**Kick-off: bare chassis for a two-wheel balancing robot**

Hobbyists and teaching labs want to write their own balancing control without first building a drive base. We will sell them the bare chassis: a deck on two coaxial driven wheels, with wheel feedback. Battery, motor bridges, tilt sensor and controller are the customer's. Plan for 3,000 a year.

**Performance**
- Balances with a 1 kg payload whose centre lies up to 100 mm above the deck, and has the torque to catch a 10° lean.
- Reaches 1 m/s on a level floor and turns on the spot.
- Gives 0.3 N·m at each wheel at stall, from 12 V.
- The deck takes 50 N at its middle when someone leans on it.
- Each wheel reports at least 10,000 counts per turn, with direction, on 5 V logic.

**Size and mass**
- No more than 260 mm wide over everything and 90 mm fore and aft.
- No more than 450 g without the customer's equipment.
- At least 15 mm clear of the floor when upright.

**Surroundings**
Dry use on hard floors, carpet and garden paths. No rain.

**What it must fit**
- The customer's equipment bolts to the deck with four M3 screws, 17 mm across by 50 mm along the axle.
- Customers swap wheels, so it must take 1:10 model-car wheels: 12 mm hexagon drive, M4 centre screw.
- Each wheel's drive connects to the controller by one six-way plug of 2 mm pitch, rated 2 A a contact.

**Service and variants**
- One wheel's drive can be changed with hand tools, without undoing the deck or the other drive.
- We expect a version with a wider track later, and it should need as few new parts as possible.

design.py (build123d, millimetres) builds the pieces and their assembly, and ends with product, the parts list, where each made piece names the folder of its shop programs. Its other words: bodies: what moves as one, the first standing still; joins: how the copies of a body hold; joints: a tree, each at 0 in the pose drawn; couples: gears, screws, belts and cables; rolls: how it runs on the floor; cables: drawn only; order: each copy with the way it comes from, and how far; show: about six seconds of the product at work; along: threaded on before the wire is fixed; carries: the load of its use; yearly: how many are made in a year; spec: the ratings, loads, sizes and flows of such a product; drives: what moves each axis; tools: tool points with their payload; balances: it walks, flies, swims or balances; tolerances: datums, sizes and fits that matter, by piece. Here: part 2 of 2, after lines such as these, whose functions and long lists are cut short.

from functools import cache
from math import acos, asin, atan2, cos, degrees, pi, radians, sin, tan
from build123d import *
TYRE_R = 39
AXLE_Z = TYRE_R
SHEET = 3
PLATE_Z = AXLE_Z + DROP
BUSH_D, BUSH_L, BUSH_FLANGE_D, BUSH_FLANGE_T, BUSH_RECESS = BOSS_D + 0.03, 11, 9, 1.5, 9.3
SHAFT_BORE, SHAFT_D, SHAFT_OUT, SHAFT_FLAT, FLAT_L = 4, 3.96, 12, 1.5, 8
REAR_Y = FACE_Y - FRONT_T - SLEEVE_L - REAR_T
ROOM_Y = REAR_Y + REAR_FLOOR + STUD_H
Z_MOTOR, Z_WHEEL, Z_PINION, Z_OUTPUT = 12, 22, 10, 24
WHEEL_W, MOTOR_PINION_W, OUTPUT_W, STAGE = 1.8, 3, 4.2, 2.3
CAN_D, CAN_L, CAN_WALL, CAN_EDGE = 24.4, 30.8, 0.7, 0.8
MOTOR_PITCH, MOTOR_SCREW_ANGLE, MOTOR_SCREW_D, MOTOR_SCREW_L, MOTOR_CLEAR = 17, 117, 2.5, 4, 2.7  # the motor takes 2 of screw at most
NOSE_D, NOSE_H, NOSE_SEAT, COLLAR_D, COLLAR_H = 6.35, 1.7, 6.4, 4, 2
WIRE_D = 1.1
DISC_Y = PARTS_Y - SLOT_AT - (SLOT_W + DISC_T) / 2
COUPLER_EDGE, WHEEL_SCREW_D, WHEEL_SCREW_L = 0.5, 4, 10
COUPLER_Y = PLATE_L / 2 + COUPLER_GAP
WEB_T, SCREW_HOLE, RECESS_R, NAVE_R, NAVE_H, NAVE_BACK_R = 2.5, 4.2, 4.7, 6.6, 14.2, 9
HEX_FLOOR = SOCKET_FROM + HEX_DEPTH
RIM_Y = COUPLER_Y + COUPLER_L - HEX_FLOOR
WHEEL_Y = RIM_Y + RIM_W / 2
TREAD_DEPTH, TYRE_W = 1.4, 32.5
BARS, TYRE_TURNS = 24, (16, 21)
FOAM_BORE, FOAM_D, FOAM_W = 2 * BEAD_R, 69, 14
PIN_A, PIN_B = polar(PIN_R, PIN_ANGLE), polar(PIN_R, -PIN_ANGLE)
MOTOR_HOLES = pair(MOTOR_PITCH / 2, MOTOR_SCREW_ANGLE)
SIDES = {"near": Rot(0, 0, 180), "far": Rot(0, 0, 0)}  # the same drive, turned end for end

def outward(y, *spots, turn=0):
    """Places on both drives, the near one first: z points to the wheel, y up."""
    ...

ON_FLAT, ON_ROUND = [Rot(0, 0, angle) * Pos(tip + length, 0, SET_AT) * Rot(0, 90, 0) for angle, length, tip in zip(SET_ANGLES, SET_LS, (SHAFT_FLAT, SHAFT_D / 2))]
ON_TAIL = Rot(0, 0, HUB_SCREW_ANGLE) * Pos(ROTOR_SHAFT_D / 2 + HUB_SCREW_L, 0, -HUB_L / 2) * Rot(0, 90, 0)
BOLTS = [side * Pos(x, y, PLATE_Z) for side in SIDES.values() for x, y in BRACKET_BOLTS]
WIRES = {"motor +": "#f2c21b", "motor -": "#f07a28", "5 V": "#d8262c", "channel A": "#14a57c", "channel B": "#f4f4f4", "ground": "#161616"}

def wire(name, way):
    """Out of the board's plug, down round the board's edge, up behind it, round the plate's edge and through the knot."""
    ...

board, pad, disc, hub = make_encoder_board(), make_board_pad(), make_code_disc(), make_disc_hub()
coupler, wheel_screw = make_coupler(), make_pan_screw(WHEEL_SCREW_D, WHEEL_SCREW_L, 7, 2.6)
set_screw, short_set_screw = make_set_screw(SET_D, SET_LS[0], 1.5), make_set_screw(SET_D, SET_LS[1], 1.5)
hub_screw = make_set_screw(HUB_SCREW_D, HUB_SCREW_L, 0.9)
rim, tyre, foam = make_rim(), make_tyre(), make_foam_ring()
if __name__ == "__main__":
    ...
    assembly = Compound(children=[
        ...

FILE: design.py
        *[at * disc for at in outward(DISC_Y)],  # Code disc
        *[at * hub_screw for at in outward(DISC_Y, ON_TAIL)],  # Hub screw
        *[at * coupler for at in outward(COUPLER_Y)],  # Coupler
        *[at * set_screw for at in outward(COUPLER_Y, ON_FLAT)],  # Set screw
        *[at * short_set_screw for at in outward(COUPLER_Y, ON_ROUND)],  # Short set screw
        *[at * rim for at in outward(RIM_Y)],  # Rim
        *[at * Rot(0, 0, turn) * tyre for at, turn in zip(outward(WHEEL_Y), TYRE_TURNS)],  # Tyre
        *[at * foam for at in outward(WHEEL_Y - FOAM_W / 2)],  # Foam ring
        *[at * wheel_screw for at in outward(RIM_Y + HEX_FLOOR + WEB_T)],  # Wheel screw
    ])


MOTOR = "370 brushed DC motor 12 V 8000 rpm 7.5 W, stall 36 mN m at 2.7 A, 2 mm shaft 5 long in front and 11.5 behind"
FORK = "HEDS-9730 two-channel optical encoder module 5 V, 150 lines an inch, 40 kHz"  # 334 lines give 29 kHz at 1 m/s, and 39 kHz at the 330 rpm to which the user's controller holds the wheels
STALL_NM = 0.3
GEARS = (("third gear", 2, PIN_A), ("second gear", 1, PIN_B), ("first gear", 0, PIN_A))


def tapped(d, pitch, male, start, end):
    return {"male": male, "d": d, "pitch": pitch, "from": list(start), "to": list(end)}


def of(side, name, each=1):
    """The copies of a piece in one drive."""
    first = list(SIDES).index(side) * each
    return [f"{name}-{first + k + 1}" for k in range(each)]


def one(side, name):
    return of(side, name)[0]


def toward(side, x, y, z):
    """A direction or point of the far drive, for either drive."""
    return list((SIDES[side] * Pos(x, y, z)).position)


def stator(side):
    return [*of(side, "Motor can"), *of(side, "Motor magnet", 2), *of(side, "Motor bush", 2), *of(side, "Motor cap"), *of(side, "Motor cover"), *of(side, "Motor brush", 2)]


def armature(side):
    return [*of(side, "Rotor"), *of(side, "Rotor coil", 3), *of(side, "Commutator")]


def fork_legs(side):
    return of(side, "Long leg", 2) + of(side, "Short leg", 2)


def clusters(side):
    return of(side, "Cluster gear", 2) + of(side, "Last cluster")


def bodies(side):
    wheel = [one(side, name) for name in ("Output shaft", "Output gear", "Clip", "Coupler", "Set screw", "Short set screw", "Rim", "Tyre", "Foam ring", "Wheel screw")]
    return {f"{side} wheel": wheel,
            **{f"{side} {name}": [clusters(side)[k]] for name, k, _ in GEARS},
            f"{side} rotor": armature(side) + [one(side, name) for name in ("Motor pinion", "Disc hub", "Code disc", "Hub screw")]}


def joints(side):
    shafts = [("wheel", WHEEL_Y, (0, 0)), *[(name, ROOM_Y + k * STAGE + STAGE, at) for name, k, at in GEARS], ("rotor", REAR_Y - CAN_L / 2, (0, 0))]
    return [{"name": f"{side} {name}", "type": "hinge", "on": "frame", "moves": f"{side} {name}", "at": toward(side, -x, y, AXLE_Z + z), "axis": [0, 1, 0]}
            for name, y, (x, z) in shafts]


def couples(side):
    train = [("wheel", one(side, "Output gear")), *[(name, clusters(side)[k]) for name, k, _ in GEARS], ("rotor", one(side, "Motor pinion"))]
    ratios = (Z_OUTPUT / Z_PINION, Z_WHEEL / Z_PINION, Z_WHEEL / Z_PINION, Z_WHEEL / Z_MOTOR)
    return [{"follows": f"{side} {b}", "drive": f"{side} {a}", "ratio": -ratio, "between": [gear_b, gear_a]}
            for (a, gear_a), (b, gear_b), ratio in zip(train, train[1:], ratios)]


def joins(side):
    pairs = (("Output bush", "Front plate", "press"), ("Output gear", "Output shaft", "press"), ("Clip", "Output shaft", "snap"),
             ("Motor pinion", "Rotor", "press"), ("Code disc", "Disc hub", "glue"), ("Board pad", "Motor cover", "glue"),
             ("Board pad", "Encoder board", "glue"), ("Board plug", "Encoder board", "solder"), ("Tyre", "Rim", "glue"))
    return [*[[one(side, a), one(side, b), how] for a, b, how in pairs],
            *[[pin, one(side, "Front plate"), "press"] for pin in of(side, "Gear pin", 2)],
            *[[lead, one(side, "Encoder board"), "solder"] for lead in of(side, "Motor brush", 2) + fork_legs(side)]]


def put(copies, way=None, travel=None):
    return {"put": copies, "from": way, "travel": travel} if way else {"put": copies}


def group(name, *steps):
    return {"group": name, "steps": list(steps)}


def build_drive(side):
    out, back, sideways = toward(side, 0, 1, 0), toward(side, 0, -1, 0), toward(side, 1, 0, 0)
    first, second, third = clusters(side)
    return [
        group(f"{side} output", put(of(side, "Output shaft")), put(of(side, "Output gear"), back, 8)),
        group(f"{side} board", put(of(side, "Encoder board")), put(of(side, "Board plug"), back, 8)),
        group(f"{side} disc", put(of(side, "Disc hub")), put(of(side, "Code disc"), out, 4)),
        group(f"{side} fork", put(of(side, "Fork") + of(side, "Fork back") + fork_legs(side))),
        # The pinion is pressed on while the shaft's other end can still be backed up
        group(f"{side} motor", put(stator(side) + armature(side)), put(of(side, "Motor pinion"), out, 6),
              put(of(side, "Rear housing"), out, 15), put(of(side, "Motor screw", 2), out, 15)),
        # The bush is pressed in on a sizing pin, its pocket and the gears are greased, and the closing screws clamp the sleeve between the castings
        group(f"{side} gearmotor", put(of(side, "Front plate")), put(of(side, "Output bush"), back, 15), put(of(side, "Gear pin", 2), out, 25),
              put([f"@{side} output"], back, 25), put(of(side, "Clip"), sideways, 8),
              put([third], back, 20), put(of(side, "Long spacer"), back, 20), put([second], back, 20), put([first], back, 20), put(of(side, "Gear spacer"), back, 20),
              put(of(side, "Sleeve"), back, 20), put([f"@{side} motor"], back, 20), put(of(side, "Closing screw", 2), out, 25),
              # The tabs are soldered while nothing lies over them
              put(of(side, "Board pad"), back, 15), put([f"@{side} board"], back, 15),
              # The hub slides on freely, its disc in the fork's slot; the fork's legs are soldered from the board's back, outside the can
              put([f"@{side} fork", f"@{side} disc"], back, 15),
              # A feeler gauge centres the disc in the slot while the screw is tightened
              put(of(side, "Hub screw"), [0, 0, -1], 10)),
        group(f"{side} tyre", put(of(side, "Tyre")), put(of(side, "Foam ring"), out, 30)),
        group(f"{side} road wheel", put(of(side, "Rim")), put([f"@{side} tyre"], back, 35))]


def fit_drive(side):
    out, back = toward(side, 0, 1, 0), toward(side, 0, -1, 0)
    return [{"put": [f"@{side} gearmotor"], "path": [toward(side, 0, -SHAFT_OUT - 0.5, 0), [0, 0, -40]]}, put(of(side, "Face screw", 2), out, 15),
            put(of(side, "Coupler"), out, 15), put(of(side, "Set screw"), toward(side, -1, 0, 0), 10), put(of(side, "Short set screw"), [0, 0, 1], 10),
            put([f"@{side} road wheel"], out, 30), put(of(side, "Wheel screw"), out, 30)]


product = {
    "name": "Two-wheel balancing robot chassis",
    "yearly": 3000,
    "pieces": {
        "Plate": {"folder": "plate", "material": "aluminium 5052-H32", "finish": "#26272a anodised aluminium"},
        "Bracket": {"folder": "bracket", "material": "aluminium 5052-H32", "finish": "#26272a anodised aluminium"},
        "Front plate": {"folder": "front_plate", "material": "zinc", "finish": "zinc"},
        "Rear housing": {"folder": "rear_housing", "material": "zinc", "finish": "zinc"},
        "Sleeve": {"folder": "sleeve", "material": "steel DC01", "finish": "zinc steel"},
        "Gear spacer": {"folder": "gear_spacer", "material": "brass C360", "finish": "brass"},
        "Long spacer": {"folder": "long_spacer", "material": "brass C360", "finish": "brass"},
        "Gear pin": {"folder": "gear_pin", "material": "bearing steel 100Cr6", "finish": "steel"},
        "Output bush": {"folder": "output_bush", "material": "phosphor bronze", "finish": "bronze"},
        "Output shaft": {"folder": "output_shaft", "material": "steel C45", "finish": "steel"},
        "Motor pinion": {"folder": "motor_pinion", "material": "brass C360", "finish": "brass"},
        "Cluster gear": {"folder": "cluster_gear", "material": "alloy steel 42CrMo4", "finish": "steel"},
        "Last cluster": {"folder": "last_cluster", "material": "alloy steel 42CrMo4", "finish": "steel"},
        "Output gear": {"folder": "output_gear", "material": "alloy steel 42CrMo4", "finish": "steel"},
        "Encoder board": {"folder": "encoder_board", "material": "FR4", "finish": "#157a46 plastic"},
        "Disc hub": {"folder": "disc_hub", "material": "brass C360", "finish": "brass"},
        "Coupler": {"folder": "coupler", "material": "brass C360", "finish": "nickel"},
        "Rim": {"folder": "rim", "material": "ABS", "finish": "#c8141e chrome"},  # vacuum metallised, and lacquered red on the outer side only
        "Tyre": {"folder": "tyre", "material": "rubber NR", "finish": "black rubber"},
        "Foam ring": {"folder": "foam_ring", "material": "foam", "finish": "grey foam"},
        # Every screw but the wheel's goes in with threadlocker
        "Bracket screw": {"bought": "ISO10642 M3x8", "material": "steel", "finish": "nickel"},
        "Nut": {"bought": "ISO4032 M3", "material": "steel", "finish": "nickel"},
        "Face screw": {"bought": "ISO10642 M3x8", "material": "steel", "finish": "nickel"},
        "Closing screw": {"bought": "ISO10642 M2x20"},
        "Motor screw": {"bought": "ISO4762 M2.5x4"},
        "Set screw": {"bought": "ISO4026 M3x4"},
        "Short set screw": {"bought": "ISO4026 M3x3"},
        "Hub screw": {"bought": "ISO4026 M2x3"},
        "Clip": {"bought": "DIN6799 3.2"},
        "Wheel screw": {"bought": "JIS B1111 M4x10 pan head screw with nylon locking patch", "material": "steel", "finish": "nickel", "grams": 1.5,
                        "threads": [tapped(WHEEL_SCREW_D, 0.7, True, (0, 0, 0), (0, 0, -WHEEL_SCREW_L))]},
        "Motor can": {"bought": MOTOR, "material": "steel", "finish": "zinc steel", "grams": 14.5,
                      "threads": [tapped(MOTOR_SCREW_D, 0.45, False, (*at, 0), (*at, -COLLAR_H)) for at in MOTOR_HOLES]},
        "Motor magnet": {"bought": MOTOR, "material": "ferrite", "finish": "#303030 plastic", "grams": 6},
        "Motor bush": {"bought": MOTOR, "material": "bronze", "finish": "bronze", "grams": 0.2},
        "Motor cap": {"bought": MOTOR, "material": "PA6", "finish": "#e8e2c8 plastic", "grams": 1.2},
        "Motor cover": {"bought": MOTOR, "material": "steel", "finish": "zinc steel", "grams": 2},
        "Motor brush": {"bought": MOTOR, "material": "phosphor bronze", "finish": "tin", "grams": 0.1},
        "Rotor": {"bought": MOTOR, "material": "steel", "finish": "steel", "grams": 12.5},
        "Rotor coil": {"bought": MOTOR, "material": "copper", "finish": "copper", "grams": 1.8},
        "Commutator": {"bought": MOTOR, "material": "copper", "finish": "copper", "grams": 0.2},
        "Fork": {"bought": FORK, "material": "PC", "finish": "black plastic", "grams": 1.3},
        "Fork back": {"bought": FORK, "material": "PC", "finish": "grey plastic", "grams": 0.02},
        "Long leg": {"bought": FORK, "material": "copper", "finish": "tin", "grams": 0.02},
        "Short leg": {"bought": FORK, "material": "copper", "finish": "tin", "grams": 0.015},
        "Code disc": {"bought": "film code wheel 22 mm, 334 lines", "material": "PET", "finish": "clear", "grams": 0.1},
        "Board pad": {"bought": "insulating pad 5 x 10 x 0.5, adhesive on both sides", "material": "PC", "finish": "black plastic", "grams": 0.03},
        "Board plug": {"bought": "6-way 2.0 mm board-in crimp connector 2 A, top entry, with solder tails", "material": "PA6", "finish": "white plastic", "grams": 0.3},
        "Lead plug": {"bought": "JST PHR-6 crimp plug 2 A", "material": "PA6", "finish": "white plastic", "grams": 0.4},
    },
    "bodies": {"frame": ["Plate-1"], **bodies("near"), **bodies("far")},
    "joins": joins("near") + joins("far"),
    # Only their press fits hold the bush (7 s7 in H7) against a push on the wheel, and the pinion on the motor's 2 h6 shaft
    "tolerances": {"Output bush": {"features": [{"at": [BUSH_D / 2, 0, BUSH_L / 2], "size": "js7"}]},
                   "Motor pinion": {"features": [{"at": [0, 0, MOTOR_PINION_W / 2], "size": "JS7"}]}},
    "joints": joints("near") + joints("far"),
    "couples": couples("near") + couples("far"),
    # 26 mN m stalled at the bridge's limit of 2 A and 6.5 mN m running at the motor, times 21.3 at 56 % for teeth, pins and bush; 8000 rpm unloaded gives 376 rpm at the wheel
    "drives": [{"joint": f"{side} wheel", "by": [one(side, "Motor can"), one(side, "Rotor")], "rated": 0.077, "peak": STALL_NM, "speed": 2250, "brake": False} for side in SIDES],
    "rolls": {"along": [1, 0, 0], "wheels": [[f"{side} wheel", one(side, "Tyre")] for side in SIDES]},
    "balances": True,  # under the user's controller; bare, the body leans over until its leads meet the floor
    "tools": [{"on": "Plate-1", "at": [0, 0, PLATE_Z + SHEET], "payload_kg": 1}],
    "carries": [{"on": ["Plate-1"], "newtons": 50}],
    # Battery, fuse, H-bridges, tilt sensor and stop switch are the user's; each drive has one 26 AWG six-wire lead with 2 A plugs.
    # Motor rail: 12 V from the user's H-bridge, 0.6 A running and held to 2 A at stall; yellow and orange, through the board to the motor's tabs.
    # Logic rail: 5 V from the user's controller, 40 mA; red and black, to the fork.
    # Encoder channels A and B: green and white, pulled up on the board, to the controller's counter inputs.
    "cables": [{"d": WIRE_D, "finish": f"{colour} plastic", "through": wire(side, way)} for side in SIDES for way, colour in enumerate(WIRES.values())],
    # Both ends of a lead come crimped on its wires; one is soldered into the board, and the leads are knotted last
    "order": [*build_drive("near"), *build_drive("far"), put(["Plate-1"]), put(["Bracket-1", "Bracket-2"], [0, 0, -1], 10),
              put([f"Bracket screw-{k + 1}" for k in range(len(BOLTS))], [0, 0, -1], 10), put([f"Nut-{k + 1}" for k in range(len(BOLTS))], [0, 0, 1], 10),
              *fit_drive("near"), *fit_drive("far"), put(["Lead plug-1", "Lead plug-2"], [0, 0, 1], 20)],
    "show": [{"move": {"roll": 180}, "seconds": 2}, {"move": {"roll": -90}, "seconds": 2.5}, {"move": {"roll": 0}, "seconds": 1.5}],
    "spec": {"size": [2 * TYRE_R, 2 * WHEEL_Y + TYRE_W, None], "volts": 12,
             "loads": [{"joint": f"{side} wheel", "newton_metres": STALL_NM} for side in SIDES],
             "grams": 400},
}
